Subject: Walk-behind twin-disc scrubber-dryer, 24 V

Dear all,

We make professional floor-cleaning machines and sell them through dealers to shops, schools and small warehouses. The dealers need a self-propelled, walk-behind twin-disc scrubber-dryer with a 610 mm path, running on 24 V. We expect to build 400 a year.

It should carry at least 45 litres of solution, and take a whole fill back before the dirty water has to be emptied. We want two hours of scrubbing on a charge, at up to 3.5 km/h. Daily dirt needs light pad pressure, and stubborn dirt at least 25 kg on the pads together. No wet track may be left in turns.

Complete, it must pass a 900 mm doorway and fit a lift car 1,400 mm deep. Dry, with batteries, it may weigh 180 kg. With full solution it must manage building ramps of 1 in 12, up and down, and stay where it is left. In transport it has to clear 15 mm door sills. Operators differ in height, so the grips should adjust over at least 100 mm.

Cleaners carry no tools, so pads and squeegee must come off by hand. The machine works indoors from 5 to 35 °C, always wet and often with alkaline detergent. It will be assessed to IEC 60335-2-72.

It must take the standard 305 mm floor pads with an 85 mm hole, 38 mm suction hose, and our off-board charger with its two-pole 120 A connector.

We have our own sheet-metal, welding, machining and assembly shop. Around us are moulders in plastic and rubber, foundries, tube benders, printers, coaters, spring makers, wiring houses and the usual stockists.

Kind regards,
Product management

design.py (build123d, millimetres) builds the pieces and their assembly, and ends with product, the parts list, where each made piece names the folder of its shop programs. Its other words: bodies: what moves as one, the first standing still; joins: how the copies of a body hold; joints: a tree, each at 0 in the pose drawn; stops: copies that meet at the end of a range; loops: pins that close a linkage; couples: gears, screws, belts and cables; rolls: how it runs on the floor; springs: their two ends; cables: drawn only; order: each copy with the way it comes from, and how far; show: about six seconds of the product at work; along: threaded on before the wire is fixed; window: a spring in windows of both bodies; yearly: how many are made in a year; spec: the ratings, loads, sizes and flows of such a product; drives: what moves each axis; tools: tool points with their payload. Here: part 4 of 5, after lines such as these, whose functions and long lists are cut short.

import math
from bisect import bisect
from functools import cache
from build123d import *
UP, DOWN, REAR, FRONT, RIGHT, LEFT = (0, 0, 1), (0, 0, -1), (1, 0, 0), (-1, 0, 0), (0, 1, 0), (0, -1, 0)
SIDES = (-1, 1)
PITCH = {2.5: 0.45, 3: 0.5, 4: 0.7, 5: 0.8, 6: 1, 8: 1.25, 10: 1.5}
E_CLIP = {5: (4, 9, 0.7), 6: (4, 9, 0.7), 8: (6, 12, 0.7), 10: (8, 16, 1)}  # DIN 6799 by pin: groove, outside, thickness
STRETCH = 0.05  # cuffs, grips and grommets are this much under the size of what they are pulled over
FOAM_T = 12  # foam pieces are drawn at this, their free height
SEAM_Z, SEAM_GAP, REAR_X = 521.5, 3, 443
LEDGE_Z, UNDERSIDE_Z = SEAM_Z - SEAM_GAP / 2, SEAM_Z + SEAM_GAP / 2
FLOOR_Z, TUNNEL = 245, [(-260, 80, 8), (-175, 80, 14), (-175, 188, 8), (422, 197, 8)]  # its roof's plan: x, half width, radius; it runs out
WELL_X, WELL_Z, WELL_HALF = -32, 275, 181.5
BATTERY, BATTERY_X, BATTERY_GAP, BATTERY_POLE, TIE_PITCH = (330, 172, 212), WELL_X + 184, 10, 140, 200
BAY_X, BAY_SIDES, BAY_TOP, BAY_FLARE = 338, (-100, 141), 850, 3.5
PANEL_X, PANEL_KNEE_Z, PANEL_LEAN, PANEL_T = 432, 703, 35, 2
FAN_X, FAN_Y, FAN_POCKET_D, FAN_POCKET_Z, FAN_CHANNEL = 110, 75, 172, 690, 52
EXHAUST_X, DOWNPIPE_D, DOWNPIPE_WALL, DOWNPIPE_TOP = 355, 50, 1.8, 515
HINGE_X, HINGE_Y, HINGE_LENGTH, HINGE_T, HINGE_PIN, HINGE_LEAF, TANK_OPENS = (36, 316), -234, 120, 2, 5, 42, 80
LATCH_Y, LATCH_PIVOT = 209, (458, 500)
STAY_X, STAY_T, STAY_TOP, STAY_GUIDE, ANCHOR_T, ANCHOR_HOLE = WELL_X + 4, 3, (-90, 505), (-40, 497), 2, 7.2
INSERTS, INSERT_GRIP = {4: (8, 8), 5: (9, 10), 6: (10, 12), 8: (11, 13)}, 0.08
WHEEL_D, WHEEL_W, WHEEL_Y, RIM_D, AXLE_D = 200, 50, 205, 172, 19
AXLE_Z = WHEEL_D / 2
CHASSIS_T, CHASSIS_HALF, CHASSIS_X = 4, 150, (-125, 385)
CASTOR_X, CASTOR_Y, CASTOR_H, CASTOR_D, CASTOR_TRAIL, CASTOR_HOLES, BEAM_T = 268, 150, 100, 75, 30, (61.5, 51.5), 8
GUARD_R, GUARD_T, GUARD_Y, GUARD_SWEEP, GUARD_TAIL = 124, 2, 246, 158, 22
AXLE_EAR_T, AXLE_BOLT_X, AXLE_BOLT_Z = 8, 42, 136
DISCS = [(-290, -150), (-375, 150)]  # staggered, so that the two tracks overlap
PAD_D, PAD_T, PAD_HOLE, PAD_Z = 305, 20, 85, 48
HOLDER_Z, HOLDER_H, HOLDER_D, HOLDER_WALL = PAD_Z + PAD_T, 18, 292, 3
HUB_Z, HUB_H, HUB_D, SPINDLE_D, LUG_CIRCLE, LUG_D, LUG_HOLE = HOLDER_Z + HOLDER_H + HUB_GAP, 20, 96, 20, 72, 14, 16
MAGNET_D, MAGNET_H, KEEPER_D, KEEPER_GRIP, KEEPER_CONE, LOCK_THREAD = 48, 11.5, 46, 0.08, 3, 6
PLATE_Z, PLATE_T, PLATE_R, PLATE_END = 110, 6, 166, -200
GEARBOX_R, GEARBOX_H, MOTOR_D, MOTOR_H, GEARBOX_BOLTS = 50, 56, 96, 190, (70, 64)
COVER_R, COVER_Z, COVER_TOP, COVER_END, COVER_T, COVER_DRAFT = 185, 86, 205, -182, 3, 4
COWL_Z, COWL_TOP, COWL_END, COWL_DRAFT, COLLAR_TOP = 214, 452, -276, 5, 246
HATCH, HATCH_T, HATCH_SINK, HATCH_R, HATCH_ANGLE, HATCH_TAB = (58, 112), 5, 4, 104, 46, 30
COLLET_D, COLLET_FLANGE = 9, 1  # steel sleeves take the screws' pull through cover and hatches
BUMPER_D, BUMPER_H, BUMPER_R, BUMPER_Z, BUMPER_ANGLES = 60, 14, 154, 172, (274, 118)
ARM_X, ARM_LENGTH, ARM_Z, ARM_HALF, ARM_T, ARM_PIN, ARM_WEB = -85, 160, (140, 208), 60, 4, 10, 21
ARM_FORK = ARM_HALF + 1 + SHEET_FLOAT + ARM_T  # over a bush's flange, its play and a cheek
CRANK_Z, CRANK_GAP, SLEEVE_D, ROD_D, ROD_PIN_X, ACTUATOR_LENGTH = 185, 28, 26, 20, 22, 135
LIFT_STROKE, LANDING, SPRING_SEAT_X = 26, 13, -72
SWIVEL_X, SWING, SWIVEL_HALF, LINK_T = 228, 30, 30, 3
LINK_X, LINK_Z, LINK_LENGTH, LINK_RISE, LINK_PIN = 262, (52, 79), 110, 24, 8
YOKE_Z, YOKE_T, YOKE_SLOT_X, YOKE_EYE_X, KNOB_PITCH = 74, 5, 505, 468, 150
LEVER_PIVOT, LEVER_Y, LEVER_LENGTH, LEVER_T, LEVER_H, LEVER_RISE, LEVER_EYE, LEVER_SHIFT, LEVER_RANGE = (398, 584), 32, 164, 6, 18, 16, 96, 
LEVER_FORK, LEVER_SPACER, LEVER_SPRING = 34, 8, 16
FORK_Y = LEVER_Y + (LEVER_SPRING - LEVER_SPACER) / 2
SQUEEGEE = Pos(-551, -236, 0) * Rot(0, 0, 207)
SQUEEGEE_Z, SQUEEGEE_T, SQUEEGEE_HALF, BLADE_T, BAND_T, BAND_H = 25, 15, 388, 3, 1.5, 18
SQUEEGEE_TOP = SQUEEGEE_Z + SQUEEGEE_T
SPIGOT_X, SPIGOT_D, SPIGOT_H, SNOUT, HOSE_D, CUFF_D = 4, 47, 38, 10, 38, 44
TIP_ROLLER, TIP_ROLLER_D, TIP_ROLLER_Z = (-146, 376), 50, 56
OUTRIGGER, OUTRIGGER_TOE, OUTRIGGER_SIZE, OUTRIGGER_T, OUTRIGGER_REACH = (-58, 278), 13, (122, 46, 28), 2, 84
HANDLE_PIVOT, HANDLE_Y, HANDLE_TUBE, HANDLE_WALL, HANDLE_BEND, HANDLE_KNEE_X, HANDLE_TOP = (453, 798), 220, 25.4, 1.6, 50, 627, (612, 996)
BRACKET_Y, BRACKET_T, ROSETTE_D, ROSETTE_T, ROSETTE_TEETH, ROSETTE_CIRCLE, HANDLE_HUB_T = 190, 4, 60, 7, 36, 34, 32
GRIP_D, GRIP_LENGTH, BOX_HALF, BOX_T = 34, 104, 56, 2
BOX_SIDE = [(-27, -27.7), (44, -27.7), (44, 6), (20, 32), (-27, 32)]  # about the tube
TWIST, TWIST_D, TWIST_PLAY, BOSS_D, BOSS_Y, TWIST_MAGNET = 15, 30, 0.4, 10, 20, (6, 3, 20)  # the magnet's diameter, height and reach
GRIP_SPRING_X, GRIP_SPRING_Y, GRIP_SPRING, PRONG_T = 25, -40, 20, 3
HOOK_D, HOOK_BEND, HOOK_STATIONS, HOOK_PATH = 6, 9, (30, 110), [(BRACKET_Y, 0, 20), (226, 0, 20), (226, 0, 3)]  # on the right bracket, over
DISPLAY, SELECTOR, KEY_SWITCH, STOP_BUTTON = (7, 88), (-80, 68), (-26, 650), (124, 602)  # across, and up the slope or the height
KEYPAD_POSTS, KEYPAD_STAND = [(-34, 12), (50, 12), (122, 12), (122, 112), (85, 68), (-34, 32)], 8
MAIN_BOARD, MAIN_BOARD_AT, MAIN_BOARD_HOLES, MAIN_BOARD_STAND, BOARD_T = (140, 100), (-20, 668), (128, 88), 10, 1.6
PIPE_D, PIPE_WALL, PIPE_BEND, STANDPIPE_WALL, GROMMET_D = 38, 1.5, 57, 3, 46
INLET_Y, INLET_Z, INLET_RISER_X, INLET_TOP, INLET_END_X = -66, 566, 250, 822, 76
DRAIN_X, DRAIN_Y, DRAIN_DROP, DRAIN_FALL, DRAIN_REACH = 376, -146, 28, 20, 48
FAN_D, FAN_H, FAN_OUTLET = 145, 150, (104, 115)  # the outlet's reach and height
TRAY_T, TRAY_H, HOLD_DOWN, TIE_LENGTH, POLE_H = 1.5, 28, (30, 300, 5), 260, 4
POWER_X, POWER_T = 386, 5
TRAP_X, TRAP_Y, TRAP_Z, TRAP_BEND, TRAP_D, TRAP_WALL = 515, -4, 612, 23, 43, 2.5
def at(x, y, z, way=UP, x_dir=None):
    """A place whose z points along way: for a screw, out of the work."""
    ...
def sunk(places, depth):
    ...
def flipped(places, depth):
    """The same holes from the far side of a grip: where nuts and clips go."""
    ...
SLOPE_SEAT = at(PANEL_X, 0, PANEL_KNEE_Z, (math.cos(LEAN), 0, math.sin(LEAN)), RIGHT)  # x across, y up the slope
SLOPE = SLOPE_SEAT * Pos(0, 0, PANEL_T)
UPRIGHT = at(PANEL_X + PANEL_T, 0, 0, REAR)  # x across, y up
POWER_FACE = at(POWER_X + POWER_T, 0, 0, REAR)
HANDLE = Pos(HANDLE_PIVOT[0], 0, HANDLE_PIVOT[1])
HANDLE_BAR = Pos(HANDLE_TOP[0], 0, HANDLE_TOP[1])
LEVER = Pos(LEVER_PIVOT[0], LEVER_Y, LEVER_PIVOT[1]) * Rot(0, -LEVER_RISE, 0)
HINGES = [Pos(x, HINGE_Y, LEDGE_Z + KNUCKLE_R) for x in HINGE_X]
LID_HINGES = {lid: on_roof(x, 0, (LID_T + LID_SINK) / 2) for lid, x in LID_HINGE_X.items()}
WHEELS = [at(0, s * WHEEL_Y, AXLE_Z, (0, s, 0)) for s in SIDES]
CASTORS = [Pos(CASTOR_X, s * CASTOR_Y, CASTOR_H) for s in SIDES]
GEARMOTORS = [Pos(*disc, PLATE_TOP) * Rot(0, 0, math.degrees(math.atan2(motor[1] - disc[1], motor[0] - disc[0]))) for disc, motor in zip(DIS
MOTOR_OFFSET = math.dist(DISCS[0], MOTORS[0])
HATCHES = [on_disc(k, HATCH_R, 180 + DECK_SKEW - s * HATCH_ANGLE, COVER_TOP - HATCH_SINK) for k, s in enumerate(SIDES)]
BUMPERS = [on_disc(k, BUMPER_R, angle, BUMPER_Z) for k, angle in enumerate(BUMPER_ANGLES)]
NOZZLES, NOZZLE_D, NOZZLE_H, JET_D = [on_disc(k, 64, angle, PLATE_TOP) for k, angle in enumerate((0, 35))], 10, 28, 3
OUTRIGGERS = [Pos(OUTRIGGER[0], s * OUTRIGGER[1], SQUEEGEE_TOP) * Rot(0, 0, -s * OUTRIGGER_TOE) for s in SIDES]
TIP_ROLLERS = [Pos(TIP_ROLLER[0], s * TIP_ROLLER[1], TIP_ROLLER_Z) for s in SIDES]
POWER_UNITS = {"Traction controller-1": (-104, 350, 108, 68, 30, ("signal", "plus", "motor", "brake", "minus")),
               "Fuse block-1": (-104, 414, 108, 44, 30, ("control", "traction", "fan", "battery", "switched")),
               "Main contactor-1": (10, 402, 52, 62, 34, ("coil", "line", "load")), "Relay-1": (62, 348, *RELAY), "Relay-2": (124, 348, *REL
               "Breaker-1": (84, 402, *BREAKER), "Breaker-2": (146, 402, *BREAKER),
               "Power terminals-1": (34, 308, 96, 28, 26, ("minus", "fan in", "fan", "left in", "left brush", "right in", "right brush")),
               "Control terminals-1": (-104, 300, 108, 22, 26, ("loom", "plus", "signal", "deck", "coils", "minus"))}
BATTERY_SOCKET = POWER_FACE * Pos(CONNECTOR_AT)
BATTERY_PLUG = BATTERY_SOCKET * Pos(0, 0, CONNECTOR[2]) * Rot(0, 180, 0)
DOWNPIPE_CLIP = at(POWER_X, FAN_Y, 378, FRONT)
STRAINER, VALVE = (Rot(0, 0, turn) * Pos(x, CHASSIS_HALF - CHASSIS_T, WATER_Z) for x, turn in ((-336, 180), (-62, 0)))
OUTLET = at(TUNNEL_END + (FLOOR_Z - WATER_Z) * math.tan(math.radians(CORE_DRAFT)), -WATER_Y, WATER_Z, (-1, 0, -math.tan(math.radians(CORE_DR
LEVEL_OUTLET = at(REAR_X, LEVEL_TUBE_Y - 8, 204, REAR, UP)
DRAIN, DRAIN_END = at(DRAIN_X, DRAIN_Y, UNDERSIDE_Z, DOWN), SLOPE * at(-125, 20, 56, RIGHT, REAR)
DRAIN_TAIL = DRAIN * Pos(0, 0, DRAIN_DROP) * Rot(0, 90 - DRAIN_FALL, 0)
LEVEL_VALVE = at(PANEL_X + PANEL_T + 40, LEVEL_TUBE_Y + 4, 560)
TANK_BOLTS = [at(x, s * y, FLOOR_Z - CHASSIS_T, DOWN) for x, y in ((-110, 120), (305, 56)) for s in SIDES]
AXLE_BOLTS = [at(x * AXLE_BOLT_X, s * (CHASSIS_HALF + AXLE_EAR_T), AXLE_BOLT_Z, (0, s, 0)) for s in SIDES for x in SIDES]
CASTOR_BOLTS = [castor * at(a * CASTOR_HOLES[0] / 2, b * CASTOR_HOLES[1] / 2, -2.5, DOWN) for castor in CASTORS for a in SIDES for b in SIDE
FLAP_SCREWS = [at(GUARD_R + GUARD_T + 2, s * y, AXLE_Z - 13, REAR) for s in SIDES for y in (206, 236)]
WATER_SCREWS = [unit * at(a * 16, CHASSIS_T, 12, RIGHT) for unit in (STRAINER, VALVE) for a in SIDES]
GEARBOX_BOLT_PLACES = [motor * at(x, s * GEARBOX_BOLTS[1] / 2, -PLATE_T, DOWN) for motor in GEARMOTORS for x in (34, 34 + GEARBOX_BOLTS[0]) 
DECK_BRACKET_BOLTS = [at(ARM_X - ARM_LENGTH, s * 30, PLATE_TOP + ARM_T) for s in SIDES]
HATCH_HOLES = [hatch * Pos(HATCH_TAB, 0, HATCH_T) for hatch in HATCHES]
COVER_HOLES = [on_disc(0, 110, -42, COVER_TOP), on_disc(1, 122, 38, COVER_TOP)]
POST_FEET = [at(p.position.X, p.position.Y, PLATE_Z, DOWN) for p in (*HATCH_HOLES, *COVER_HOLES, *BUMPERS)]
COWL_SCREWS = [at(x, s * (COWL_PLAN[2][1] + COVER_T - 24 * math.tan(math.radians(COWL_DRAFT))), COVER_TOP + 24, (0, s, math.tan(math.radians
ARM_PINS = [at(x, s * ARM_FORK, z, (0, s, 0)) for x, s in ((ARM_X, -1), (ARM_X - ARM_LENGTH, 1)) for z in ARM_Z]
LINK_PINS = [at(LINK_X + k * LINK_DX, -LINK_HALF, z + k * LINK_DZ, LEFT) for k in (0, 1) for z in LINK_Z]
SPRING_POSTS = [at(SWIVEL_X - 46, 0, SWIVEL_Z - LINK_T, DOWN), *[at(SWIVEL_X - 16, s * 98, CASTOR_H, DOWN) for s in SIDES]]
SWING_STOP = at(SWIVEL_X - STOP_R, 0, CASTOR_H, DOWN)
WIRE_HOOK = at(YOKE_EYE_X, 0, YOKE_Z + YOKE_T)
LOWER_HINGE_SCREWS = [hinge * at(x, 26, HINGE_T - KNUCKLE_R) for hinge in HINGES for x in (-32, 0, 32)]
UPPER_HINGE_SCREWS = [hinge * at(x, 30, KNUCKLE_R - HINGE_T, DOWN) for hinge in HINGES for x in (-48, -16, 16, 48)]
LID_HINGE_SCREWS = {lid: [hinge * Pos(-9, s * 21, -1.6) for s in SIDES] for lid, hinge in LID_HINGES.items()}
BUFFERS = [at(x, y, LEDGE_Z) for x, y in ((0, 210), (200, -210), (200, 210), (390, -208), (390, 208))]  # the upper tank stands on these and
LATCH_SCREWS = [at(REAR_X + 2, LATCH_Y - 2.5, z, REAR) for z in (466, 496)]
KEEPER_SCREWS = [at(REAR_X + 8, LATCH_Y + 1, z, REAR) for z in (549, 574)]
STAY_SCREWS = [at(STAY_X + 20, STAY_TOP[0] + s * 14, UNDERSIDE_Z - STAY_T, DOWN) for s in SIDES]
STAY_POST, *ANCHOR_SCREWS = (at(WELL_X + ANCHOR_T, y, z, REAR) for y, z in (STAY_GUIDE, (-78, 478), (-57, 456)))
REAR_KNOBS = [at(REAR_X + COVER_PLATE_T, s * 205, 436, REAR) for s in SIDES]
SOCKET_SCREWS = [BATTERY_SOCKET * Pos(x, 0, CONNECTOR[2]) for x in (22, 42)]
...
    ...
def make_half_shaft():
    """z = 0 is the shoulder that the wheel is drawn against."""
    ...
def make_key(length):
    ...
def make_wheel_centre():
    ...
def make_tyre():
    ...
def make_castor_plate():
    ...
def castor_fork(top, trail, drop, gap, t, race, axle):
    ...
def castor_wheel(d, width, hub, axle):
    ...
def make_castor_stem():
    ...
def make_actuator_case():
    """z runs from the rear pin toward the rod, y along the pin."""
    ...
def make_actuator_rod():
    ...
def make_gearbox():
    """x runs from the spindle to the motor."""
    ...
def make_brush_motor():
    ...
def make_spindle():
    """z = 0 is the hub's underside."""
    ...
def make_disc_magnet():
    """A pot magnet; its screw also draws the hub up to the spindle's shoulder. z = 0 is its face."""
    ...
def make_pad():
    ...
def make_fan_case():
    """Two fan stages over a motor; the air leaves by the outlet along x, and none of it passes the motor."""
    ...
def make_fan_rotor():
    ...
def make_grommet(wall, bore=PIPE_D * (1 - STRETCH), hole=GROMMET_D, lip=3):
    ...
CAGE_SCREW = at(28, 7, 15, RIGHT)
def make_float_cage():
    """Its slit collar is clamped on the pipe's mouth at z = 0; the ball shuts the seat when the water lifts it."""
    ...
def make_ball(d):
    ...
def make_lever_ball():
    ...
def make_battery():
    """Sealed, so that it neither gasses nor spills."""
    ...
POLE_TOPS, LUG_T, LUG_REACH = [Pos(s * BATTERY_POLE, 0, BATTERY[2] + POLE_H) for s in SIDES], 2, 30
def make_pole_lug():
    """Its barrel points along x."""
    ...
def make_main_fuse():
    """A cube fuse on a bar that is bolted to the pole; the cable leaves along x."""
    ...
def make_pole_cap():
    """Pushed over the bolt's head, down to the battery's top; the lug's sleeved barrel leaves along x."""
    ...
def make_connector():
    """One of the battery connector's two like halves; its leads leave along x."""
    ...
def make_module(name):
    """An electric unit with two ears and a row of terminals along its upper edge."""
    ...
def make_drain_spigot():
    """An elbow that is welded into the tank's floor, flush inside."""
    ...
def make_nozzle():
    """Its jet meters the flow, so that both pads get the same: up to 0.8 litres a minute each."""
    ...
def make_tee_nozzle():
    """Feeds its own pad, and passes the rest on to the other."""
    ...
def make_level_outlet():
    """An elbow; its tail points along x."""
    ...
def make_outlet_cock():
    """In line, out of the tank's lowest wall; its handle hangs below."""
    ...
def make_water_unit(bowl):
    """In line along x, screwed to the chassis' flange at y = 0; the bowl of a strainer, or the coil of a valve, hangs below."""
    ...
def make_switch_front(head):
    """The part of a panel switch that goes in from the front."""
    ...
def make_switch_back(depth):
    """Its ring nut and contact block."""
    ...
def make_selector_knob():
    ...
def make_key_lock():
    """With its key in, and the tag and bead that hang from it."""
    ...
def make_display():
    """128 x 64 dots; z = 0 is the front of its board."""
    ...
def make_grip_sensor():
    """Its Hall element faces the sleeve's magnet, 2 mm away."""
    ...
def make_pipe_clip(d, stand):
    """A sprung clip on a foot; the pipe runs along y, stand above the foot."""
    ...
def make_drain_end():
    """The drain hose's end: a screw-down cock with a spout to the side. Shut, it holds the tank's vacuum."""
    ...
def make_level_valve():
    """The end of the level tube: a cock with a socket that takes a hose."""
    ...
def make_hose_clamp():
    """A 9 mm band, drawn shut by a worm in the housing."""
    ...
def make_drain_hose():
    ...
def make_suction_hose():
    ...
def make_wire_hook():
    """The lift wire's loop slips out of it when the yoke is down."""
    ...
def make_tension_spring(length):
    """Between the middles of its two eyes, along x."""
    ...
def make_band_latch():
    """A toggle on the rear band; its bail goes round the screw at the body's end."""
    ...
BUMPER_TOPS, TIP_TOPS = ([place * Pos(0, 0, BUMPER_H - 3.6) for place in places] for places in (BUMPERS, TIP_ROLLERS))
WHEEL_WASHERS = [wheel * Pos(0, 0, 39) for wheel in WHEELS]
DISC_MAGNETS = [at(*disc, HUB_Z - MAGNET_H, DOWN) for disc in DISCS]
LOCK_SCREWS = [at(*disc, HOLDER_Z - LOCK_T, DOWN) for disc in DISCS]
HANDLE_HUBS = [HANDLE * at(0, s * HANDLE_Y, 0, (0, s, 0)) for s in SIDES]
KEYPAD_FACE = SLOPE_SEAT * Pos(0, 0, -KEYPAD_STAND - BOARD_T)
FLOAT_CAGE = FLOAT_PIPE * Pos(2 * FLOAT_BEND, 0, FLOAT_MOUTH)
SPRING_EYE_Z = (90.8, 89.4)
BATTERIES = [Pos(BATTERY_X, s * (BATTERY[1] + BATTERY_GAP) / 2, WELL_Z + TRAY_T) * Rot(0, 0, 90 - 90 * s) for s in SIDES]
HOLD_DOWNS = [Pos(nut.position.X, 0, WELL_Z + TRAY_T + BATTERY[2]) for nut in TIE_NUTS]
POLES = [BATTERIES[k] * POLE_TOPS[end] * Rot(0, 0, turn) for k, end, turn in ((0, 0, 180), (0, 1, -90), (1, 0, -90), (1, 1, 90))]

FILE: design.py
# Screws that have no locking nut go in with medium threadlocker
SCREWS = {
    "Tank bolt": ("DIN6921", 8, 16, TANK_BOLTS), "Axle bolt": ("ISO4017", 8, 25, AXLE_BOLTS), "Castor bolt": ("ISO4017", 8, 12, CASTOR_BOLTS),
    "Wheel bolt": ("ISO4017", 8, 20, sunk(WHEEL_WASHERS, -2)), "Flap screw": ("ISO7380", 4, 8, FLAP_SCREWS), "Water screw": ("ISO7380", 5, 12, WATER_SCREWS),
    "Gearbox bolt": ("ISO4017", 8, 20, GEARBOX_BOLT_PLACES), "Deck bolt": ("ISO4017", 8, 25, DECK_BRACKET_BOLTS), "Pole bolt": ("ISO4017", 8, 12, sunk(POLES, -LUG_T)),
    "Post screw": ("ISO7380", 6, 16, POST_FEET), "Hatch screw": ("ISO7380", 6, 20, sunk(HATCH_HOLES, -COLLET_FLANGE)), "Cover screw": ("ISO7380", 6, 12, sunk(COVER_HOLES, -COLLET_FLANGE)),
    "Bumper screw": ("ISO7380", 6, 12, sunk(BUMPER_TOPS, -1.6)), "Cowl screw": ("ISO7380", 4, 12, COWL_SCREWS),
    "Swing stop": ("ISO4762", 6, 8, [SWING_STOP]), "Stay screw": ("ISO7380", 5, 12, STAY_SCREWS), "Anchor screw": ("ISO7380-2", 5, 10, ANCHOR_SCREWS),
    "Lower hinge screw": ("ISO7380-2", 5, 12, LOWER_HINGE_SCREWS), "Upper hinge screw": ("ISO7380-2", 5, 12, UPPER_HINGE_SCREWS),
    "Top hinge screw": ("ISO7380", 4, 12, LID_HINGE_SCREWS["top"]), "Nose hinge screw": ("ISO7380", 4, 12, LID_HINGE_SCREWS["nose"]),
    "Latch screw": ("ISO7380", 5, 10, LATCH_SCREWS), "Keeper screw": ("ISO7380", 5, 16, KEEPER_SCREWS), "Socket screw": ("ISO7380", 5, 25, SOCKET_SCREWS),
    "Tie bolt": ("DIN931", 8, TIE_LENGTH, sunk(HOLD_DOWNS, -HOLD_DOWN[2])), "Downpipe screw": ("ISO7380", 4, 8, sunk([DOWNPIPE_CLIP], -3)),
    "Loom screw": ("ISO7380", 5, 12, LOOM_SCREWS), "Boss screw": ("ISO7380", 5, 10, [HANDLE_BAR * place for place in BOSS_SCREWS]),
    "Power plate screw": ("ISO7380-2", 5, 12, POWER_PLATE_SCREWS), "Unit screw": ("ISO7380", 5, 8, POWER_SCREWS), "Fan screw": ("ISO7380-2", 5, 10, FAN_SCREWS),
    "Panel screw": ("ISO7380-2", 5, 10, PANEL_SCREWS), "Crescent screw": ("ISO7380-2", 5, 10, CRESCENT_SCREWS), "Bracket screw": ("ISO7380", 8, 20, BRACKET_SCREWS),
    "Rosette screw": ("ISO7380", 5, 10, ROSETTE_SCREWS), "Hub screw": ("ISO4762", 5, 30, [hub * place for hub in HANDLE_HUBS for place in HUB_SCREWS]),
    "Box screw": ("ISO7380", 4, 6, BOX_SCREWS), "Sensor screw": ("ISO7380", 3, 6, [HANDLE_BAR * place for place in sunk(SENSOR_POSTS, -SENSOR_STAND - 2)]), "Gate screw": ("ISO7380", 4, 8, GATE_SCREWS),
    "Clip screw": ("ISO7380", 4, 12, sunk(CLIP_SCREWS, -3)), "Keypad screw": ("ISO7380", 3, 6, flipped([KEYPAD_FACE * Pos(post) for post in KEYPAD_POSTS + DISPLAY_POSTS], 0)),
    "Board screw": ("ISO7380", 4, 6, sunk(MAIN_BOARD_POSTS, -BOARD_T)), "Cage screw": ("ISO7380", 4, 16, [FLOAT_CAGE * CAGE_SCREW]),
    "Band screw": ("ISO7380", 5, 12, [SQUEEGEE * place for place in FRONT_BAND_SCREWS + REAR_BAND_SCREWS[:1]]), "Catch screw": ("ISO4762", 5, 10, [SQUEEGEE * REAR_BAND_SCREWS[1]]),
    "Outrigger bolt": ("ISO4017", 6, 40, [SQUEEGEE * place for place in OUTRIGGER_BOLTS]), "Tip screw": ("ISO7380", 6, 40, [SQUEEGEE * place for place in sunk(TIP_TOPS, -1.6)]),
}
# ---- Pins, each where it enters, and two clips to each
PIN_PLACES = {"Hinge pin": [hinge * at(s * HINGE_LENGTH / 2, 0, 0, (s, 0, 0)) for hinge, s in zip(HINGES, SIDES)], "Arm pin": ARM_PINS, "Link pin": LINK_PINS,
              "Crank pin": [at(ARM_X, -CRANK_GAP / 2 - ARM_T, CRANK_Z, LEFT)], "Actuator pin": [at(ROD_PIN_X + ACTUATOR_LENGTH, -15, CRANK_Z, LEFT)],
              "Rod pin": [at(ROD_PIN_X, -SLEEVE_D / 2, CRANK_Z, LEFT)], "Swivel pin": [at(SWIVEL_X, 0, CASTOR_H + BEAM_T)],
              "Lever pin": [at(LEVER_PIVOT[0], FORK_Y - LEVER_FORK / 2, LEVER_PIVOT[1], LEFT)], "Latch pin": [at(LATCH_PIVOT[0], LATCH_Y + 13, LATCH_PIVOT[1], RIGHT)],
              "Stay pin": [at(STAY_X, *STAY_TOP, FRONT)]}
CLIP_PLACES = {name.replace("pin", "clip"): [clip for place in sunk(places, -PINS[name][2] - 0.025) for clip in (place, *flipped([place], PINS[name][1] + 2 * PINS[name][2] + 0.05))]
               for name, places in PIN_PLACES.items()}
INSERT_PLACES = {**{f"Lower insert M{m}": places for m, places in LOWER_INSERTS.items()}, **{f"Upper insert M{m}": places for m, places in UPPER_INSERTS.items()}}
BUSHES = [at(x, s * ARM_HALF, z, (0, s, 0)) for z in ARM_Z for x in (ARM_X, ARM_X - ARM_LENGTH) for s in SIDES]
SUPPORT_CASTORS = [SQUEEGEE * place * Pos(OUTRIGGER_REACH, 0, OUTRIGGER_SIZE[2] - OUTRIGGER_T) for place in OUTRIGGERS]
SUPPORT_DROP = 44  # the support wheels land when the blades have bent over by 3 mm
CASTOR_AXLE, SUPPORT_AXLE = at(CASTOR_TRAIL, 0, CASTOR_D / 2 - CASTOR_H, RIGHT), at(12, 0, -SUPPORT_DROP, RIGHT)
FAN = Pos(FAN_X, FAN_Y, FAN_Z)
CLINCH_NUTS = {"Flap nut": flipped(FLAP_SCREWS, 2 + GUARD_T), "Gate nut": flipped(GATE_SCREWS, PANEL_T + 2), "Clip nut": flipped(CLIP_SCREWS[1:], PANEL_T), "Box nut": flipped(BOX_SCREWS, 1.5 + BOX_T)}
KNOB_NUTS = flipped(HANDLE_HUBS, HANDLE_Y - BRACKET_Y + BRACKET_T)
TIP_PLUGS = [SQUEEGEE * Pos(0, 0, SQUEEGEE_Z - FOAM_T / 2) * Rot(roll, 0, 0) for roll in (180, 0)]
TRAP_CUFF = Pos(TRAP_X, TRAP_Y, TRAP_Z) * TRAP_ENDS[1] * Pos(0, 0, -TRAP_NECK)
COWL_NUTS = flipped(COWL_SCREWS, 2 * COVER_T * math.cos(math.radians(COWL_DRAFT)))
HOSE_CLAMPS = [DRAIN_TAIL * Pos(0, 0, DRAIN_REACH - 14) * Rot(0, 0, -90), at(BAY_X + 18, INLET_Y, INLET_Z, REAR)]
WIRE_GROMMETS = [HANDLE_WIRE_ENTRY, *HANDLE_WIRE_HOLES]
LOOM_CLIPS = [place * Rot(0, 0, 180) for place in flipped(LOOM_SCREWS, PANEL_T)]
GRIP_SPRING_ENDS = [HANDLE_BAR * Pos(GRIP_SPRING_X, GRIP_SPRING_Y, s * GRIP_SPRING / 2) for s in SIDES]
CENTRING = [(SPRING_POSTS[0].position.X, 0, z, post.position.X, post.position.Y) for post, z in zip(SPRING_POSTS[1:], SPRING_EYE_Z)]
CENTRING_LENGTH = math.dist(CENTRING[0][:2], CENTRING[0][3:])
STAY_PLACE = at(STAY_X, *STAY_TOP, REAR, (0, STAY_GUIDE[0] - STAY_TOP[0], STAY_GUIDE[1] - STAY_TOP[1]))
STOP_HEAD = [(15, 0), (15, 8), (12, 8), (12, 22), (26, 24, 2), (26, 36, 6), (0, 40)]


def many(places, piece):
    return [place * piece for place in places]


def screws(name):
    return many(SCREWS[name][3], make_screw(*SCREWS[name][:3]))


def pins(name):
    return many(PIN_PLACES[name], make_pin(name))


def clips(name):
    return many(CLIP_PLACES[name], make_e_clip(PINS[name.replace("clip", "pin")][0]))


def inserts(name):
    return many(INSERT_PLACES[name], make_insert(int(name[-1])))


def unit(name):
    return POWER_FACE * Pos(POWER_UNITS[name][:2]) * make_module(name)


if __name__ == "__main__":
    assembly = Compound(children=[
        Pos() * make_chassis(),  # Chassis-1
        Pos() * make_castor_beam(),  # Castor beam-1
        *many(TIE_NUTS, make_weld_nut()),  # Tie nut
        *many([Pos(0, s * (ARM_FORK - ARM_T / 2), 0) for s in SIDES], make_lift_cheek()),  # Lift cheek
        *many([Pos(0, s * 13, 0) for s in SIDES], make_actuator_lug()),  # Actuator lug
        *many([Pos(0, s * (GUARD_Y + CHASSIS_HALF) / 2, AXLE_Z) for s in SIDES], make_wheel_guard()),  # Wheel guard
        *many([Pos(GUARD_R + GUARD_T, s * 221, 0) for s in SIDES], make_splash_flap()),  # Splash flap
        *many(CLINCH_NUTS["Flap nut"], make_clinch_nut()),  # Flap nut
        *screws("Flap screw"),  # Flap screw
        Pos(0, 0, AXLE_Z) * make_transaxle_case(),  # Transaxle case-1
        TRANSAXLE_MOTOR * make_transaxle_motor(),  # Transaxle motor-1
        TRANSAXLE_MOTOR * Pos(0, 0, TRANSAXLE_MOTOR_H) * make_parking_brake(),  # Parking brake-1
        *many(WHEELS, make_half_shaft()),  # Half shaft
        *screws("Axle bolt"),  # Axle bolt
        *many(flipped(AXLE_BOLTS, AXLE_EAR_T + CHASSIS_T), make_nut(8)),  # Axle nut
        *many([wheel * Pos(AXLE_D / 2 - 0.5, 0, 5) for wheel in WHEELS], make_key(28)),  # Wheel key
        *many(WHEELS, make_wheel_centre()),  # Wheel centre
        *many(WHEELS, make_tyre()),  # Tyre
        *many(WHEEL_WASHERS, make_ring(8.4, 24, 2)),  # Wheel washer
        *screws("Wheel bolt"),  # Wheel bolt
        *many(CASTORS, make_castor_plate()),  # Castor plate
        *many(CASTORS, castor_fork(-10, CASTOR_TRAIL, CASTOR_D / 2 - CASTOR_H, 32, 2.5, 50, 8)),  # Castor fork
        *many([castor * CASTOR_AXLE for castor in CASTORS], castor_wheel(CASTOR_D, 25, 31.6, 8)),  # Castor wheel
        *screws("Castor bolt"),  # Castor bolt
        *many([Pos(ARM_X - ARM_LENGTH, 0, z) for z in ARM_Z], make_lift_arm()),  # Lift arm
        *many([Pos(0, s * (CRANK_GAP + ARM_T) / 2, 0) for s in SIDES], make_crank()),  # Crank
        *many(BUSHES, make_bush()),  # Arm bush

        *pins("Arm pin"),  # Arm pin
        *clips("Arm clip"),  # Arm clip
        at(ARM_X, 0, CRANK_Z, REAR, DOWN) * make_spring_sleeve(),  # Spring sleeve-1
        at(SPRING_SEAT_X, 0, CRANK_Z, REAR) * make_coil("Pressure spring"),  # Pressure spring-1
        at(ROD_PIN_X + ACTUATOR_LENGTH, 0, CRANK_Z, FRONT, UP) * make_actuator_case(),  # Actuator case-1
        at(ROD_PIN_X, 0, CRANK_Z, FRONT, UP) * make_actuator_rod(),  # Actuator rod-1
        *pins("Crank pin"),  # Crank pin
        *clips("Crank clip"),  # Crank clip
        *pins("Rod pin"),  # Rod pin
        *clips("Rod clip"),  # Rod clip
        *pins("Actuator pin"),  # Actuator pin
        *clips("Actuator clip"),  # Actuator clip
        Pos() * make_deck_plate(),  # Deck plate-1
        Pos() * make_deck_bracket(),  # Deck bracket-1
        *screws("Deck bolt"),  # Deck bolt
        *many(flipped(DECK_BRACKET_BOLTS, ARM_T + PLATE_T), make_nut(8)),  # Deck nut
        *many(GEARMOTORS, make_gearbox()),  # Gearbox
        *many([place * Pos(MOTOR_OFFSET, 0, GEARBOX_H) for place in GEARMOTORS], make_brush_motor()),  # Brush motor
        *many([Pos(*disc, HUB_Z) for disc in DISCS], make_spindle()),  # Spindle
        *screws("Gearbox bolt"),  # Gearbox bolt
        *many([Pos(*disc, HUB_Z) * Pos(SPINDLE_D / 2 - 0.5, 0, 3) for disc in DISCS], make_key(16)),  # Disc key
        *many([Pos(*disc, HUB_Z) for disc in DISCS], make_disc_hub()),  # Disc hub
        *many([Pos(*disc, HOLDER_Z) for disc in DISCS], make_pad_holder()),  # Pad holder
        *many([Pos(*disc, PAD_Z) for disc in DISCS], make_pad()),  # Pad
        *many([Pos(*disc, HOLDER_Z) for disc in DISCS], make_centre_lock()),  # Centre lock
        *many([Pos(*disc, HOLDER_Z + HOLDER_WALL) for disc in DISCS], make_holder_keeper()),  # Holder keeper
        *many(LOCK_SCREWS, make_lock_screw()),  # Lock screw
        *many(DISC_MAGNETS, make_disc_magnet()),  # Disc magnet
        *many(DISC_MAGNETS, make_magnet_screw()),  # Magnet screw
        NOZZLES[0] * make_nozzle(),  # Nozzle-1
        NOZZLES[1] * make_tee_nozzle(),  # Tee nozzle-1
        *many(flipped(POST_FEET[:2], PLATE_T), make_post("Hatch post")),  # Hatch post
        *many(flipped(POST_FEET[2:4], PLATE_T), make_post("Cover post")),  # Cover post
        *many(flipped(POST_FEET[4:], PLATE_T), make_post("Bumper post")),  # Bumper post
        *screws("Post screw"),  # Post screw
        *many(BUMPERS, make_roller(BUMPER_D)),  # Bumper roller
        *many(BUMPER_TOPS, make_ring(6.4, 12, 1.6)),  # Bumper washer
        *screws("Bumper screw"),  # Bumper screw
        Pos() * make_deck_cover(),  # Deck cover-1
        *many(COWL_NUTS, make_bonded_nut()),  # Cowl nut
        *many(COVER_HOLES, make_collet(COVER_T)),  # Cover sleeve
        *screws("Cover screw"),  # Cover screw
        *many(HATCHES, make_hatch()),  # Hatch
        *many(HATCH_HOLES, make_collet(HATCH_T + COVER_T)),  # Hatch sleeve
        *screws("Hatch screw"),  # Hatch screw
        Pos() * make_cowl(),  # Cowl-1
        *screws("Cowl screw"),  # Cowl screw
        Pos() * make_swivel(),  # Swivel-1
        Pos() * make_thrust_plate(),  # Thrust plate-1
        *pins("Swivel pin"),  # Swivel pin
        *clips("Swivel clip"),  # Swivel clip
        *screws("Swing stop"),  # Swing stop
        SPRING_POSTS[0] * make_shoulder_screw(6, 10),  # Swivel spring post-1
        flipped(SPRING_POSTS[:1], LINK_T)[0] * make_nut(5),  # Post nut-1
        *many(SPRING_POSTS[1:], make_shoulder_screw(6, 12)),  # Beam spring post
        *many([at(x, y, z, UP, (u - x, v - y, 0)) for x, y, z, u, v in CENTRING], make_tension_spring(CENTRING_LENGTH)),  # Centring spring
        *many([Pos(LINK_X, 0, z) * Rot(0, -LINK_RISE, 0) * Rot(roll, 0, 0) for z, roll in zip(LINK_Z, (180, 0))], make_squeegee_link()),  # Squeegee link
        Pos() * make_yoke(),  # Yoke-1
        *pins("Link pin"),  # Link pin
        *clips("Link clip"),  # Link clip
        WIRE_HOOK * make_wire_hook(),  # Wire hook-1
        flipped([WIRE_HOOK], YOKE_T)[0] * make_nut(6),  # Hook nut-1
        Pos() * make_lower_tank(),  # Lower tank-1
        *inserts("Lower insert M8"),  # Lower insert M8
        *inserts("Lower insert M6"),  # Lower insert M6
        *inserts("Lower insert M5"),  # Lower insert M5
        *inserts("Lower insert M4"),  # Lower insert M4
        *many(BUFFERS, make_buffer()),  # Buffer
        *screws("Tank bolt"),  # Tank bolt
        OUTLET * make_outlet_cock(),  # Outlet cock-1
        LEVEL_OUTLET * make_level_outlet(),  # Level outlet-1
        STRAINER * make_water_unit((30, 38)),  # Strainer-1
        VALVE * make_water_unit((32, 30)),  # Solenoid valve-1
        *screws("Water screw"),  # Water screw
        Pos() * make_nose_lid(),  # Nose lid-1
        LID_HINGES["nose"] * make_lid_hinge_base("nose"),  # Nose hinge base-1
        LID_HINGES["nose"] * make_lid_hinge_leaf("nose"),  # Nose hinge leaf-1
        *screws("Nose hinge screw"),  # Nose hinge screw
        *many([hinge * at(0, -16, 0, RIGHT) for hinge in LID_HINGES.values()], make_ring(2, 3, 32)),  # Lid pin
        Pos(BATTERY_X, 0, WELL_Z) * make_battery_tray(),  # Battery tray-1
        *many(BATTERIES, make_battery()),  # Battery
        *many(HOLD_DOWNS, make_hold_down()),  # Hold-down
        *screws("Tie bolt"),  # Tie bolt
        POLES[0] * make_main_fuse(),  # Main fuse-1
        *many(POLES[1:], make_pole_lug()),  # Pole lug
        *screws("Pole bolt"),  # Pole bolt
        *many(POLES, make_pole_cap()),  # Pole cap
        Pos() * make_power_plate(),  # Power plate-1
        *screws("Power plate screw"),  # Power plate screw
        unit("Traction controller-1"),  # Traction controller-1
        unit("Fuse block-1"),  # Fuse block-1
        unit("Main contactor-1"),  # Main contactor-1
        *many([POWER_FACE * Pos(POWER_UNITS[f"Relay-{k}"][:2]) for k in (1, 2, 3)], make_module("Relay-1")),  # Relay
        *many([POWER_FACE * Pos(POWER_UNITS[f"Breaker-{k}"][:2]) for k in (1, 2)], make_module("Breaker-1")),  # Breaker
        unit("Power terminals-1"),  # Power terminals-1
        unit("Control terminals-1"),  # Control terminals-1
        *screws("Unit screw"),  # Unit screw
        BATTERY_SOCKET * make_connector(),  # Battery socket-1
        BATTERY_PLUG * make_connector(),  # Battery plug-1
        *screws("Socket screw"),  # Socket screw
        Pos(EXHAUST_X, FAN_Y, FLOOR_Z) * make_downpipe(),  # Downpipe-1
        DOWNPIPE_CLIP * make_pipe_clip(DOWNPIPE_D, POWER_X - EXHAUST_X),  # Downpipe clip-1
        *screws("Downpipe screw"),  # Downpipe screw
        Pos() * make_rear_cover(),  # Rear cover-1
        *many(REAR_KNOBS, make_star_knob(28, 6, 10, 20)),  # Cover knob
        *many(HINGES, make_lower_hinge_leaf()),  # Lower hinge leaf
        *many(HINGES, make_upper_hinge_leaf()),  # Upper hinge leaf
        *screws("Lower hinge screw"),  # Lower hinge screw
        *screws("Upper hinge screw"),  # Upper hinge screw
        *pins("Hinge pin"),  # Hinge pin
        *clips("Hinge clip"),  # Hinge clip
        STAY_PLACE * make_stay(),  # Stay-1
        Pos() * make_stay_bracket(),  # Stay bracket-1
        Pos() * make_stay_anchor(),  # Stay anchor-1
        *screws("Anchor screw"),  # Anchor screw
        STAY_POST * make_shoulder_screw(8, 10),  # Stay post-1
        *screws("Stay screw"),  # Stay screw
        *pins("Stay pin"),  # Stay pin
        *clips("Stay clip"),  # Stay clip
        Pos() * make_latch_base(),  # Latch base-1
        Pos() * make_latch_hook(),  # Latch hook-1
        Pos() * make_latch_keeper(),  # Latch keeper-1
        at(REAR_X + 2, LATCH_Y, LATCH_SPRING_Z, REAR) * make_coil("Latch spring"),  # Latch spring-1
        *pins("Latch pin"),  # Latch pin
        *clips("Latch clip"),  # Latch clip
        *screws("Latch screw"),  # Latch screw
        *screws("Keeper screw"),  # Keeper screw
        Pos() * make_upper_tank(),  # Upper tank-1
        *inserts("Upper insert M8"),  # Upper insert M8
        *inserts("Upper insert M5"),  # Upper insert M5
        *inserts("Upper insert M4"),  # Upper insert M4
        Pos() * make_top_lid(),  # Top lid-1
        Pos() * make_lid_gasket(),  # Lid gasket-1
        LID_HINGES["top"] * make_lid_hinge_base("top"),  # Top hinge base-1
        LID_HINGES["top"] * make_lid_hinge_leaf("top"),  # Top hinge leaf-1
        *screws("Top hinge screw"),  # Top hinge screw
        FAN * make_fan_case(),  # Fan case-1
        FAN * make_fan_rotor(),  # Fan rotor-1
        Pos(FAN_X, FAN_Y, (FAN_Z + FAN_H + FAN_POCKET_Z - FOAM_T) / 2) * make_fan_gasket(),  # Fan gasket-1
        Pos(FAN_X, FAN_Y, UNDERSIDE_Z) * make_fan_cushion(),  # Fan cushion-1
        Pos(FAN_X, FAN_Y, UNDERSIDE_Z) * make_fan_plate(),  # Fan plate-1
        *screws("Fan screw"),  # Fan screw
        Pos() * make_exhaust_pipe(),  # Exhaust pipe-1
        at(EXHAUST_PATH[0][0] - 1 - EXHAUST_CUFF / 2, FAN_Y, EXHAUST_Z, REAR) * make_ring(PIPE_D * (1 - STRETCH), CUFF_D, EXHAUST_CUFF),  # Exhaust cuff-1
        at(BASKET_PLACE.position.X, INLET_Y, INLET_TOP, REAR) * make_grommet(1, PIPE_D - 0.5),  # Basket grommet-1
        Pos() * make_inlet_pipe(),  # Inlet pipe-1
        BASKET_PLACE * make_debris_basket(),  # Debris basket-1
        FLOAT_PIPE * make_float_pipe(),  # Float pipe-1
        FLOAT_CAGE * make_float_cage(),  # Float cage-1
        *screws("Cage screw"),  # Cage screw
        FLOAT_CAGE * Pos(0, 0, -69) * make_ring(54, 68, 60),  # Float filter-1
        FLOAT_CAGE * Pos(0, 0, -51) * make_ball(40),  # Float ball-1
        DRAIN * make_drain_spigot(),  # Drain spigot-1
        Pos() * make_drain_hose(),  # Drain hose-1
        DRAIN_END * make_drain_end(),  # Drain end-1
        Pos() * make_suction_hose(),  # Suction hose-1
        *many(HOSE_CLAMPS, make_hose_clamp()),  # Hose clamp
        Pos(TRAP_X, TRAP_Y, TRAP_Z) * make_trap(),  # Trap-1
        TRAP_CUFF * make_ring(HOSE_D * (1 - STRETCH), CUFF_D, TRAP_NECK),  # Trap cuff-1
        LEVEL_VALVE * make_level_valve(),  # Level valve-1
        CLIP_SCREWS[0] * make_pipe_clip(42, 56),  # Drain clip-1
        CLIP_SCREWS[1] * make_pipe_clip(26, 40),  # Level clip-1
        *many(CLINCH_NUTS["Clip nut"], make_clinch_nut()),  # Clip nut
        *screws("Clip screw"),  # Clip screw
        MAIN_BOARD_FACE * make_main_board(),  # Main board-1
        *many(sunk(MAIN_BOARD_POSTS, MAIN_BOARD_STAND), make_board_spacer()),  # Board spacer
        *screws("Board screw"),  # Board screw
        Pos() * make_panel(),  # Panel-1
        *screws("Panel screw"),  # Panel screw
        *many(LOOM_CLIPS, make_loom_clip()),  # Loom clip
        *screws("Loom screw"),  # Loom screw
        *many(sunk(LOOM_CLIPS, -2), make_nut(5)),  # Loom nut
        *many(WIRE_GROMMETS, make_grommet(PANEL_T, 4, 7, 1.5)),  # Wire grommet
        SLOPE * make_crescent(),  # Crescent-1
        *screws("Crescent screw"),  # Crescent screw
        *many(flipped([SLOPE * Pos(post) for post in KEYPAD_POSTS + DISPLAY_POSTS], 0), make_ring(3, STANDOFF_HOLE, PANEL_T + KEYPAD_STAND)),  # Standoff
        SLOPE * make_fascia(),  # Fascia-1
        SLOPE * Pos(DISPLAY) * make_display_window(),  # Display window-1
        SLOPE_SEAT * make_key_mat(),  # Key mat-1
        KEYPAD_FACE * make_keypad_board(),  # Keypad board-1
        SLOPE_SEAT * Pos(*DISPLAY, -KEYPAD_STAND) * make_display(),  # Display-1
        *screws("Keypad screw"),  # Keypad screw
        SLOPE * Pos(SELECTOR) * make_selector_knob(),  # Selector knob-1
        SLOPE * Pos(SELECTOR) * make_switch_back(44),  # Selector switch-1
        UPRIGHT * Pos(KEY_SWITCH) * make_key_lock(),  # Key lock-1
        UPRIGHT * Pos(KEY_SWITCH) * make_switch_back(42),  # Key switch-1
        UPRIGHT * Pos(STOP_BUTTON) * make_switch_front(STOP_HEAD),  # Stop button-1
        UPRIGHT * Pos(STOP_BUTTON) * make_switch_back(46),  # Stop switch-1
        UPRIGHT * Pos(STOP_BUTTON) * make_ring(30.4, 48, 0.5),  # Stop collar-1
        Pos() * make_lever_bracket(),  # Lever bracket-1
        *many(CLINCH_NUTS["Gate nut"], make_clinch_nut()),  # Gate nut
        *screws("Gate screw"),  # Gate screw
        LEVER * make_lift_lever(),  # Lift lever-1
        LEVER * Pos(LEVER_LENGTH, 0, 0) * make_lever_ball(),  # Lever ball-1
        LEVER * at(0, -LEVER_T / 2, 0, LEFT) * make_ring(8.4, 14, LEVER_SPACER),  # Lever spacer-1
        LEVER * at(0, LEVER_T / 2, 0, RIGHT) * make_coil("Lever spring"),  # Lever spring-1
        *pins("Lever pin"),  # Lever pin
        *clips("Lever clip"),  # Lever clip
        SLOPE * make_left_handle_bracket(),  # Left handle bracket-1
        SLOPE * make_right_handle_bracket(),  # Right handle bracket-1
        *many([SLOPE * Pos(0, v) for v in HOOK_STATIONS], make_bracket_hook()),  # Bracket hook
        *many(KNOB_NUTS, make_weld_nut()),  # Knob nut
        *screws("Bracket screw"),  # Bracket screw
        *many([HANDLE * at(0, s * y, 0, (0, s * way, 0)) for y, way in ((BRACKET_Y, 1), (BRACKET_Y + 2 * ROSETTE_T, -1)) for s in SIDES], make_rosette()),  # Rosette
        *screws("Rosette screw"),  # Rosette screw
        *many(HANDLE_HUBS, make_handle_hub()),  # Handle hub
        *screws("Hub screw"),  # Hub screw
        *many([hub * HUB_PIN * Pos(0, 0, -HANDLE_HUB_T) for hub in HANDLE_HUBS], make_ring(3, 5, HANDLE_HUB_T)),  # Spring pin
        *many(sunk(HANDLE_HUBS, -HANDLE_HUB_T / 2), make_star_knob(46, 8, 60, 26)),  # Handle knob
        Pos() * make_handle(),  # Handle-1
        *many([HANDLE_BAR * place for place in flipped(BOSS_SCREWS, BOX_T)], make_ring(5, BOSS_D, BOSS_H)),  # Box boss
        *screws("Boss screw"),  # Boss screw
        HANDLE_BAR * make_front_shell(),  # Front shell-1
        HANDLE_BAR * make_rear_shell(),  # Rear shell-1
        HANDLE_BAR * at(TWIST_MAGNET[2] - TWIST_MAGNET[1], 0, 0, REAR) * make_ring(0, *TWIST_MAGNET[:2]),  # Grip magnet-1
        GRIP_SPRING_ENDS[0] * make_coil("Grip spring"),  # Grip spring-1
        HANDLE_BAR * make_spring_seat(),  # Spring seat-1
        *many([HANDLE_BAR * place for place in SEAT_SCREWS], make_tapping_screw()),  # Seat screw
        *many([HANDLE_BAR * at(0, s * (BOX_HALF + 1), 0, (0, s, 0)) for s in SIDES], make_grip()),  # Grip
        *many([HANDLE_BAR * Pos(0, s * (BOX_HALF - BOX_T / 2), 0) for s in SIDES], make_tray_end()),  # Tray end
        *many([HANDLE_BAR * Pos(0, s * (BOX_HALF - BOX_T / 2), 0) for s in SIDES], make_lid_end()),  # Lid end
        HANDLE_BAR * make_box_tray(),  # Box tray-1
        HANDLE_BAR * make_box_lid(),  # Box lid-1
        *many(CLINCH_NUTS["Box nut"], make_clinch_nut()),  # Box nut
        *screws("Box screw"),  # Box screw
        *many([HANDLE_BAR * post for post in SENSOR_POSTS], make_ring(3, STANDOFF_HOLE, SENSOR_STAND)),  # Sensor post
        HANDLE_BAR * Pos(SENSOR_POSTS[0].position.X, 0, BOX_SIDE[0][1] + SENSOR_STAND + 2) * make_grip_sensor(),  # Grip sensor-1
        *screws("Sensor screw"),  # Sensor screw
        SQUEEGEE * make_squeegee_body(),  # Squeegee body-1
        SQUEEGEE * Pos(SPIGOT_X, 0, SQUEEGEE_TOP) * make_spigot(),  # Spigot-1
        *many(TIP_PLUGS, make_tip_plug()),  # Tip plug
        SQUEEGEE * make_blade("front"),  # Front blade-1
        SQUEEGEE * make_blade("rear"),  # Rear blade-1
        SQUEEGEE * make_band("front"),  # Front band-1
        SQUEEGEE * make_band("rear"),  # Rear band-1
        SQUEEGEE * make_band_latch(),  # Band latch-1
        *many([SQUEEGEE * place for place in sunk(REAR_BAND_PINS, BLADE_T + BAND_T + 8)], make_dowel(4, 14)),  # Band pin
        *screws("Band screw"),  # Band screw
        *screws("Catch screw"),  # Catch screw
        *many([SQUEEGEE * place for place in OUTRIGGERS], make_outrigger()),  # Outrigger

        *many([SQUEEGEE * place for place in sunk(OUTRIGGER_BOLTS, OUTRIGGER_SIZE[2])], make_ring(6.4, 12, OUTRIGGER_SIZE[2] - OUTRIGGER_T)),  # Outrigger spacer
        *screws("Outrigger bolt"),  # Outrigger bolt
        *many(SUPPORT_CASTORS, make_castor_stem()),  # Support stem
        *many(SUPPORT_CASTORS, castor_fork(-5, 12, -SUPPORT_DROP, 18, 1.5, 28, 5)),  # Support fork
        *many([castor * SUPPORT_AXLE for castor in SUPPORT_CASTORS], castor_wheel(38, 15, 17.6, 5)),  # Support wheel
        *many(sunk(SUPPORT_CASTORS, -OUTRIGGER_T), make_nut(6)),  # Support nut
        *many([SQUEEGEE * place for place in sunk(TIP_ROLLERS, TIP_ROLLER_Z - SQUEEGEE_TOP)], make_post("Tip post")),  # Tip post
        *many([SQUEEGEE * place for place in TIP_ROLLERS], make_roller(TIP_ROLLER_D)),  # Tip roller
        *many([SQUEEGEE * place for place in TIP_TOPS], make_ring(6.4, 12, 1.6)),  # Tip washer
        *screws("Tip screw"),  # Tip screw
        *many([SQUEEGEE * place for place in SQUEEGEE_KNOBS], make_star_knob(40, 8, 16, 25)),  # Squeegee knob
    ])


# ---- The product
PAIRS = ["Lift cheek", "Actuator lug", "Wheel guard", "Splash flap", "Half shaft", "Wheel key", "Wheel centre", "Tyre", "Wheel washer", "Castor plate", "Castor fork", "Castor wheel", "Lift arm", "Crank",
         "Deck nut", "Gearbox", "Brush motor", "Spindle", "Disc key", "Disc hub", "Pad holder", "Pad", "Centre lock", "Holder keeper", "Lock screw", "Disc magnet", "Magnet screw", "Cover sleeve", "Hatch sleeve", "Hatch post", "Cover post",
         "Bumper post", "Bumper roller", "Bumper washer", "Hatch", "Centring spring", "Squeegee link", "Lid pin", "Battery", "Hold-down", "Tie nut", "Breaker", "Cover knob", "Lower hinge leaf", "Upper hinge leaf",
         "Handle hub", "Spring pin", "Beam spring post", "Knob nut", "Bracket hook", "Loom clip", "Loom nut", "Box boss", "Seat screw", "Sensor post", "Tip plug", "Handle knob", "Grip", "Tray end", "Lid end", "Outrigger",
         "Support stem", "Support fork", "Support wheel", "Support nut", "Tip post", "Tip roller", "Tip washer", "Squeegee knob"]
PLACES = {**{name: row[3] for name, row in SCREWS.items()}, **PIN_PLACES, **CLIP_PLACES, **INSERT_PLACES, **CLINCH_NUTS, "Arm bush": BUSHES, "Axle nut": flipped(AXLE_BOLTS, 0), "Cowl nut": COWL_NUTS, "Hose clamp": HOSE_CLAMPS, "Wire grommet": WIRE_GROMMETS,
          "Board spacer": MAIN_BOARD_POSTS, "Standoff": [SLOPE] * len(KEYPAD_POSTS + DISPLAY_POSTS), "Band pin": [SQUEEGEE * place for place in REAR_BAND_PINS]}
COUNTS = {**dict.fromkeys(PAIRS, 2), "Rosette": 4, "Outrigger spacer": 4, "Pole lug": 3, "Pole cap": 4, "Relay": 3, "Buffer": len(BUFFERS), **{name: len(places) for name, places in PLACES.items()}}


def every(*names):
    return [f"{name}-{k + 1}" for name in names for k in range(COUNTS.get(name, 1))]


def side(k, *names):
    """The left (1) or right (2) copy of each piece."""
    return [f"{name}-{k}" for name in names]


def xyz(place):
    return [round(v, 4) for v in (place.position if isinstance(place, Location) else place)]


def out_of(place, way=UP):
    return xyz((place * Pos(way)).position - place.position)


def made(names, material, finish, **more):
    return {name: {"folder": name.lower().replace(" ", "_"), "material": material, "finish": finish, **more} for name in names}


def bought(names, what, finish=None, material=None, grams=None, **more):
    words = {"bought": what, "finish": finish, "material": material, "grams": grams, **more}
    return {name: {key: value for key, value in words.items() if value} for name in ([names] if isinstance(names, str) else names)}


def tapped(d, places, depth, male=False, pitch=None):
    return [{"male": male, "d": d, "pitch": pitch or PITCH[d], "from": xyz(place), "to": xyz(place * Pos(0, 0, -depth))} for place in places]


def joined(how, first, others):
    return [[other, first, how] for other in others]


def hinge(name, on, moves, place, axis, **more):
    return {"name": name, "type": "hinge", "on": on, "moves": moves, "at": xyz(place), "axis": xyz(axis), **more}


def put(copies, way=None, travel=None, **more):
    return {"put": [copies] if isinstance(copies, str) else copies, **({"from": xyz(way), "travel": travel} if way else {}), **more}


def fit(name, travel=None, numbers=None):
    """Steps that put screws, pins and the like in along their own axes."""
    ways = {}
    for k, place in enumerate(PLACES[name], 1):
        if not numbers or k in numbers:
            ways.setdefault(tuple(out_of(place)), []).append(f"{name}-{k}")
    return [put(copies, way, travel or SCREWS[name][2] + 6) for way, copies in ways.items()]


def pinned(name, numbers=None):
    """A pin goes in along its axis, and its clips from the side."""
    clip = name.replace("pin", "clip")
    return [*fit(name, PINS[name][1] + 8, numbers), *[put(f"{clip}-{k}", out_of(place, FRONT), 14) for k, place in enumerate(PLACES[clip], 1) if not numbers or (k + 1) // 2 in numbers]]


def group(name, *steps):
    return {"group": name, "steps": list(steps)}


def cable(d, finish, *runs):
    """Each run is a body and points on it; a point may end in the way the cable takes there."""
    return {"d": d, "finish": finish, "through": [[body, xyz(point[:3]), *([list(point[3])] if len(point) > 3 else [])] for body, *points in runs for point in points]}


STEEL, SHEET, BLACK, BRIGHT = "mild steel S235", "steel DC01", "black paint", "stainless steel"
RED, DARK, GREY, HOSE = "red rubber", "black rubber", "grey rubber", "#c9d0dc rubber"
TRANSAXLE, GEARMOTOR = "transaxle motor 24 V 200 W with 30:1 gearbox, differential and 2 N m spring-applied brake", "offset gear motor 24 V 350 W, 15:1, 220 rpm, painted"
CASTOR, SUPPORT, ACTUATOR = "swivel plate castor 75 mm, 100 kg", "swivel stem castor 38 mm, M6", "linear actuator 24 V 1500 N, 6 mm/s, with end switches"
FAN_UNIT, WHEEL, FLOAT = "two-stage bypass suction motor 24 V 400 W with its fan and 38 mm outlet", "drive wheel 200 x 50, solid tyre, 19 mm keyed bore", "float shut-off for 38 mm pipe"
PIECES = {
    **made(["Chassis", "Castor beam", "Lift cheek", "Actuator lug", "Lift arm", "Crank", "Deck bracket", "Swivel", "Squeegee link", "Yoke", "Left handle bracket", "Right handle bracket", "Bracket hook", "Handle"], STEEL, BLACK),
    **made(["Wheel guard", "Panel", "Crescent", "Lever bracket", "Rear cover", "Tray end", "Lid end", "Box tray", "Box lid", "Outrigger"], SHEET, BLACK),
    **made(["Battery tray", "Stay"], "galvanised steel DX51D", "zinc steel"),
    **made(["Lower hinge leaf", "Upper hinge leaf", "Latch base", "Lift lever", "Front band", "Rear band", "Fan plate", "Exhaust pipe", "Debris basket", "Stay bracket", "Stay anchor"], "stainless steel 304", BRIGHT),
    **made([*PINS, "Spring sleeve"], "stainless steel 303", BRIGHT),
    **made(["Holder keeper"], "stainless steel 430", BRIGHT), **made(["Hold-down"], STEEL, "zinc steel", folder="hold_down"),
    **made(SPRINGS, "spring steel", "zinc steel"),
    **made(["Deck plate"], "aluminium 5052-H32", BLACK), **made(["Power plate"], "aluminium 5052-H32", "aluminium"), **made(["Squeegee body"], "aluminium 5052-H32", "#35322e paint"),
    **made(["Disc hub"], "stainless steel 304", BRIGHT), **made(["Spigot"], "aluminium 6061-T6", "aluminium"),
    **made(POSTS, "aluminium 6061-T6", BLACK),  # threads and journals masked
    **made(["Handle hub"], "aluminium 6061-T6", BLACK), **made(["Rosette"], "aluminium 6061-T6", "black anodised aluminium"),
    **made(["Lower tank", "Upper tank", "Inlet pipe", "Float pipe"], "HDPE", "white plastic"),
    **made(["Trap"], "HDPE", "#c9d0dc plastic"),
    **made(["Downpipe"], "PVC", "grey plastic"),
    **made(["Top lid", "Nose lid"], "PC", "#0d0f12 plastic"),
    **made(["Deck cover", "Cowl", "Hatch"], "ABS", "black plastic"),
    **made(["Pad holder", "Centre lock"], "PP", "dark grey plastic"),
    **made(["Top hinge base", "Top hinge leaf", "Nose hinge base", "Nose hinge leaf", "Front shell", "Rear shell", "Spring seat"], "PA12", "black plastic"),
    **made(["Latch hook", "Latch keeper"], "PA12", "white plastic"),
    **made(["Tip roller", "Thrust plate"], "acetal (POM)", "white plastic"),
    **made(["Bumper roller"], "acetal (POM)", "grey plastic"),
    **made(["Fascia"], "PC", "#b9bdc2 plastic"), **made(["Display window"], "PC", "clear"),
    **made(["Key mat"], "silicone", "light grey rubber"),
    **made(["Front blade", "Rear blade"], "rubber NR", "#8a6428 rubber"),
    **made(["Splash flap"], "rubber EPDM", "#22358c rubber"),
    **made(["Fan gasket", "Fan cushion", "Tip plug"], "foam", "black rubber"),
    **made(["Main board", "Keypad board"], "FR4", "green plastic"),
    **{name: {"bought": f"{kind} M{d}x{length}", "finish": BRIGHT} for name, (kind, d, length, _) in SCREWS.items()},
    **{name: bought(name, f"flanged button head screw ISO 7380-2 M{d} x {length}", BRIGHT, "stainless steel 304", threads=tapped(d, [Pos()], length, True))[name]
       for name, (kind, d, length, _) in SCREWS.items() if kind == "ISO7380-2"},
    **{name: {"bought": f"DIN6799 {E_CLIP[PINS[name.replace('clip', 'pin')][0]][0]}"} for name in CLIP_PLACES},
    **{name: {"bought": "CLINCH M4"} for name in CLINCH_NUTS},
    **{name: bought(name, f"knurled brass heat-set insert M{m} x {INSERTS[m][1]}", "brass", "brass", threads=tapped(m, [Pos()], INSERTS[m][1]))[name] for name in INSERT_PLACES for m in [int(name[-1])]},
    **bought("Tank bolt", "hex flange bolt M8 x 16, class 8.8, zinc plated, DIN 6921", "zinc steel", "steel", threads=tapped(8, [Pos(0, 0, -2.5)], 13.5, True)),
    **bought("Tie bolt", f"hexagon bolt DIN 931 M8 x {TIE_LENGTH}", "zinc steel", "steel", threads=tapped(8, [Pos(0, 0, 35 - TIE_LENGTH)], 35, True)),
    **bought("Magnet screw", "ISO10642 M8x25", BRIGHT), **bought("Seat screw", "TAPPING 2.9x9.5", BRIGHT), **bought("Grip magnet", "MAGNET 6x3"),
    **bought("Lock screw", "knurled thumb screw DIN 653 M6 x 10", BRIGHT, "stainless steel 304", threads=tapped(LOCK_THREAD, [Pos()], 10, True)),
    **bought("Disc magnet", "neodymium pot magnet 48 x 11.5, countersunk for M8, sealed", "zinc steel", "steel"),
    **bought("Box boss", "weld-on threaded boss M5, 10 x 13", BLACK, "steel", threads=tapped(5, [Pos(0, 0, BOSS_H)], BOSS_H)),
    **bought("Loom clip", "nylon P-clip 4 mm, M5", "black plastic", "PA6"), **bought("Stop collar", "self-adhesive emergency stop collar 30 x 48", "yellow plastic", "PVC"),
    **bought(["Axle nut", "Deck nut"], "ISO7040 M8"), **bought(["Support nut", "Hook nut"], "ISO7040 M6"), **bought(["Post nut", "Loom nut"], "ISO7040 M5"), **bought(["Bumper washer", "Tip washer"], "ISO7089 M6"),
    **bought("Lid pin", "coiled spring pin ISO 8750 3 x 32", BRIGHT, "stainless steel 304"), **bought("Band pin", "ISO2338 4x14"), **bought("Standoff", "STANDOFF M3x10"),
    **bought("Sensor post", "STANDOFF M3x6"), **bought("Buffer", "rubber buffer 20 x 3 with stud M5 x 8", DARK, "rubber EPDM", 4, threads=tapped(5, [Pos()], 8, True)),
    **bought("Wheel washer", "large washer ISO7093 M8, 24 x 2", "zinc steel", "steel"), **bought(["Knob nut", "Tie nut"], "weld nut DIN 929 M8", BLACK, "steel", threads=tapped(8, [Pos(0, 0, 5.6)], 6.5)),
    **bought("Cover sleeve", "flanged spacer sleeve 6.4 x 9 x 3", "blackened steel", "steel"), **bought("Hatch sleeve", "flanged spacer sleeve 6.4 x 9 x 8", "blackened steel", "steel"),
    **bought("Wheel key", "parallel key DIN6885 B 6 x 6 x 28", "steel", "steel"), **bought("Disc key", "parallel key DIN6885 B 6 x 6 x 16", "steel", "steel"),
    **bought("Spring pin", "slotted spring pin ISO 8752 5 x 32", "blackened steel", "spring steel"),
    **bought("Arm bush", "flanged plain bush 10 x 12 x 7, flange 18, plastic", "dark grey plastic", "acetal (POM)"),
    **bought("Lever spacer", "nylon spacer sleeve 8.4 x 14 x 8", "white plastic", "PA6"),
    **bought("Board spacer", "rubber bobbin mount 10 x 10 with steel ends, stud M4 x 8 and thread M4", DARK, "rubber NR", 3, threads=tapped(4, [Pos()], 8, True) + tapped(4, [Pos(0, 0, MAIN_BOARD_STAND)], 5)),
    **bought("Centring spring", "tension spring 1.2 x 9, 70 free, stainless", BRIGHT, "stainless steel 304", 12),
    **bought("Swivel spring post", "shoulder screw 6 x 10, M5, ISO 7379", BRIGHT, "steel", threads=tapped(5, [Pos()], SHOULDER_SCREWS[6][1], True)),
    **bought("Beam spring post", "shoulder screw 6 x 12, M5, ISO 7379", BRIGHT, "steel", threads=tapped(5, [Pos()], SHOULDER_SCREWS[6][1], True)),
    **bought("Stay post", "shoulder screw 8 x 10, M6, ISO 7379", BRIGHT, "steel", threads=tapped(6, [Pos()], SHOULDER_SCREWS[8][1], True)),
    **bought("Outrigger spacer", "aluminium spacer sleeve 6.4 x 12 x 26", "aluminium", "aluminium"),
    **bought("Cowl nut", "bonding nut M4 on a 20 x 12 plate", BRIGHT, "stainless steel 304", threads=tapped(4, [Pos(0, 0, 4.4)], 4.4)),
    **bought("Hose clamp", "worm-drive hose clamp DIN 3017 32-50", BRIGHT, "stainless steel 304"),
    **bought("Wire hook", "hook bolt M6 x 13 with collar", BRIGHT, "stainless steel 304", threads=tapped(6, [Pos()], 13, True)),
    **bought("Cover knob", "star knob 28 with stud M6 x 10", "black plastic", "PA6", 12, threads=tapped(6, [Pos()], 10, True)),
    **bought("Handle knob", "star knob 46 with stud M8 x 60", "black plastic", "PA6", 47, threads=tapped(8, [Pos()], 60, True)),
    **bought("Squeegee knob", "star knob 40 with stud M8 x 16", "black plastic", "PA6", 28, threads=tapped(8, [Pos()], 16, True)),
    **bought("Lever ball", "ball knob 26, push-on for flat bar, with a barbed spring insert", "black plastic", "PA6"), **bought("Grip", "rubber grip sleeve 30 x 34 x 104", "#3a3e44 rubber", "rubber EPDM"),
    **bought("Transaxle case", TRANSAXLE, "aluminium", "aluminium", 4200), **bought("Transaxle motor", TRANSAXLE, BLACK, "steel", 3100), **bought("Parking brake", TRANSAXLE, "zinc steel", "steel", 750),
    **bought("Half shaft", TRANSAXLE, "steel", "steel", threads=tapped(8, [Pos(0, 0, 38.5)], 22)),
    **bought("Wheel centre", WHEEL, "#8d9096 plastic", "PA6-GF30", 620), **bought("Tyre", WHEEL, "#2e3033 rubber", "rubber", 480),
    **bought(["Castor plate", "Castor fork"], CASTOR, "zinc steel", "steel"), **bought("Castor wheel", CASTOR, "#55585c rubber", "PA6"),
    **bought("Support stem", SUPPORT, "zinc steel", "steel", threads=tapped(6, [Pos(0, 0, 11)], 11, True)), **bought("Support fork", SUPPORT, "zinc steel", "steel"),
    **bought("Support wheel", SUPPORT, "black plastic", "PA6"),
    **bought("Actuator case", ACTUATOR, "aluminium", "aluminium", 850), **bought("Actuator rod", ACTUATOR, BRIGHT, "steel", 150),
    **bought("Gearbox", GEARMOTOR, BLACK, "aluminium", 2300, threads=tapped(8, [GEARMOTORS[0].inverse() * place for place in sunk(GEARBOX_BOLT_PLACES[:4], PLATE_T)], 16)),
    **bought("Brush motor", GEARMOTOR, BLACK, "steel", 4600), **bought("Spindle", GEARMOTOR, "steel", "steel", threads=tapped(8, [at(0, 0, 0.5, DOWN)], 20)),
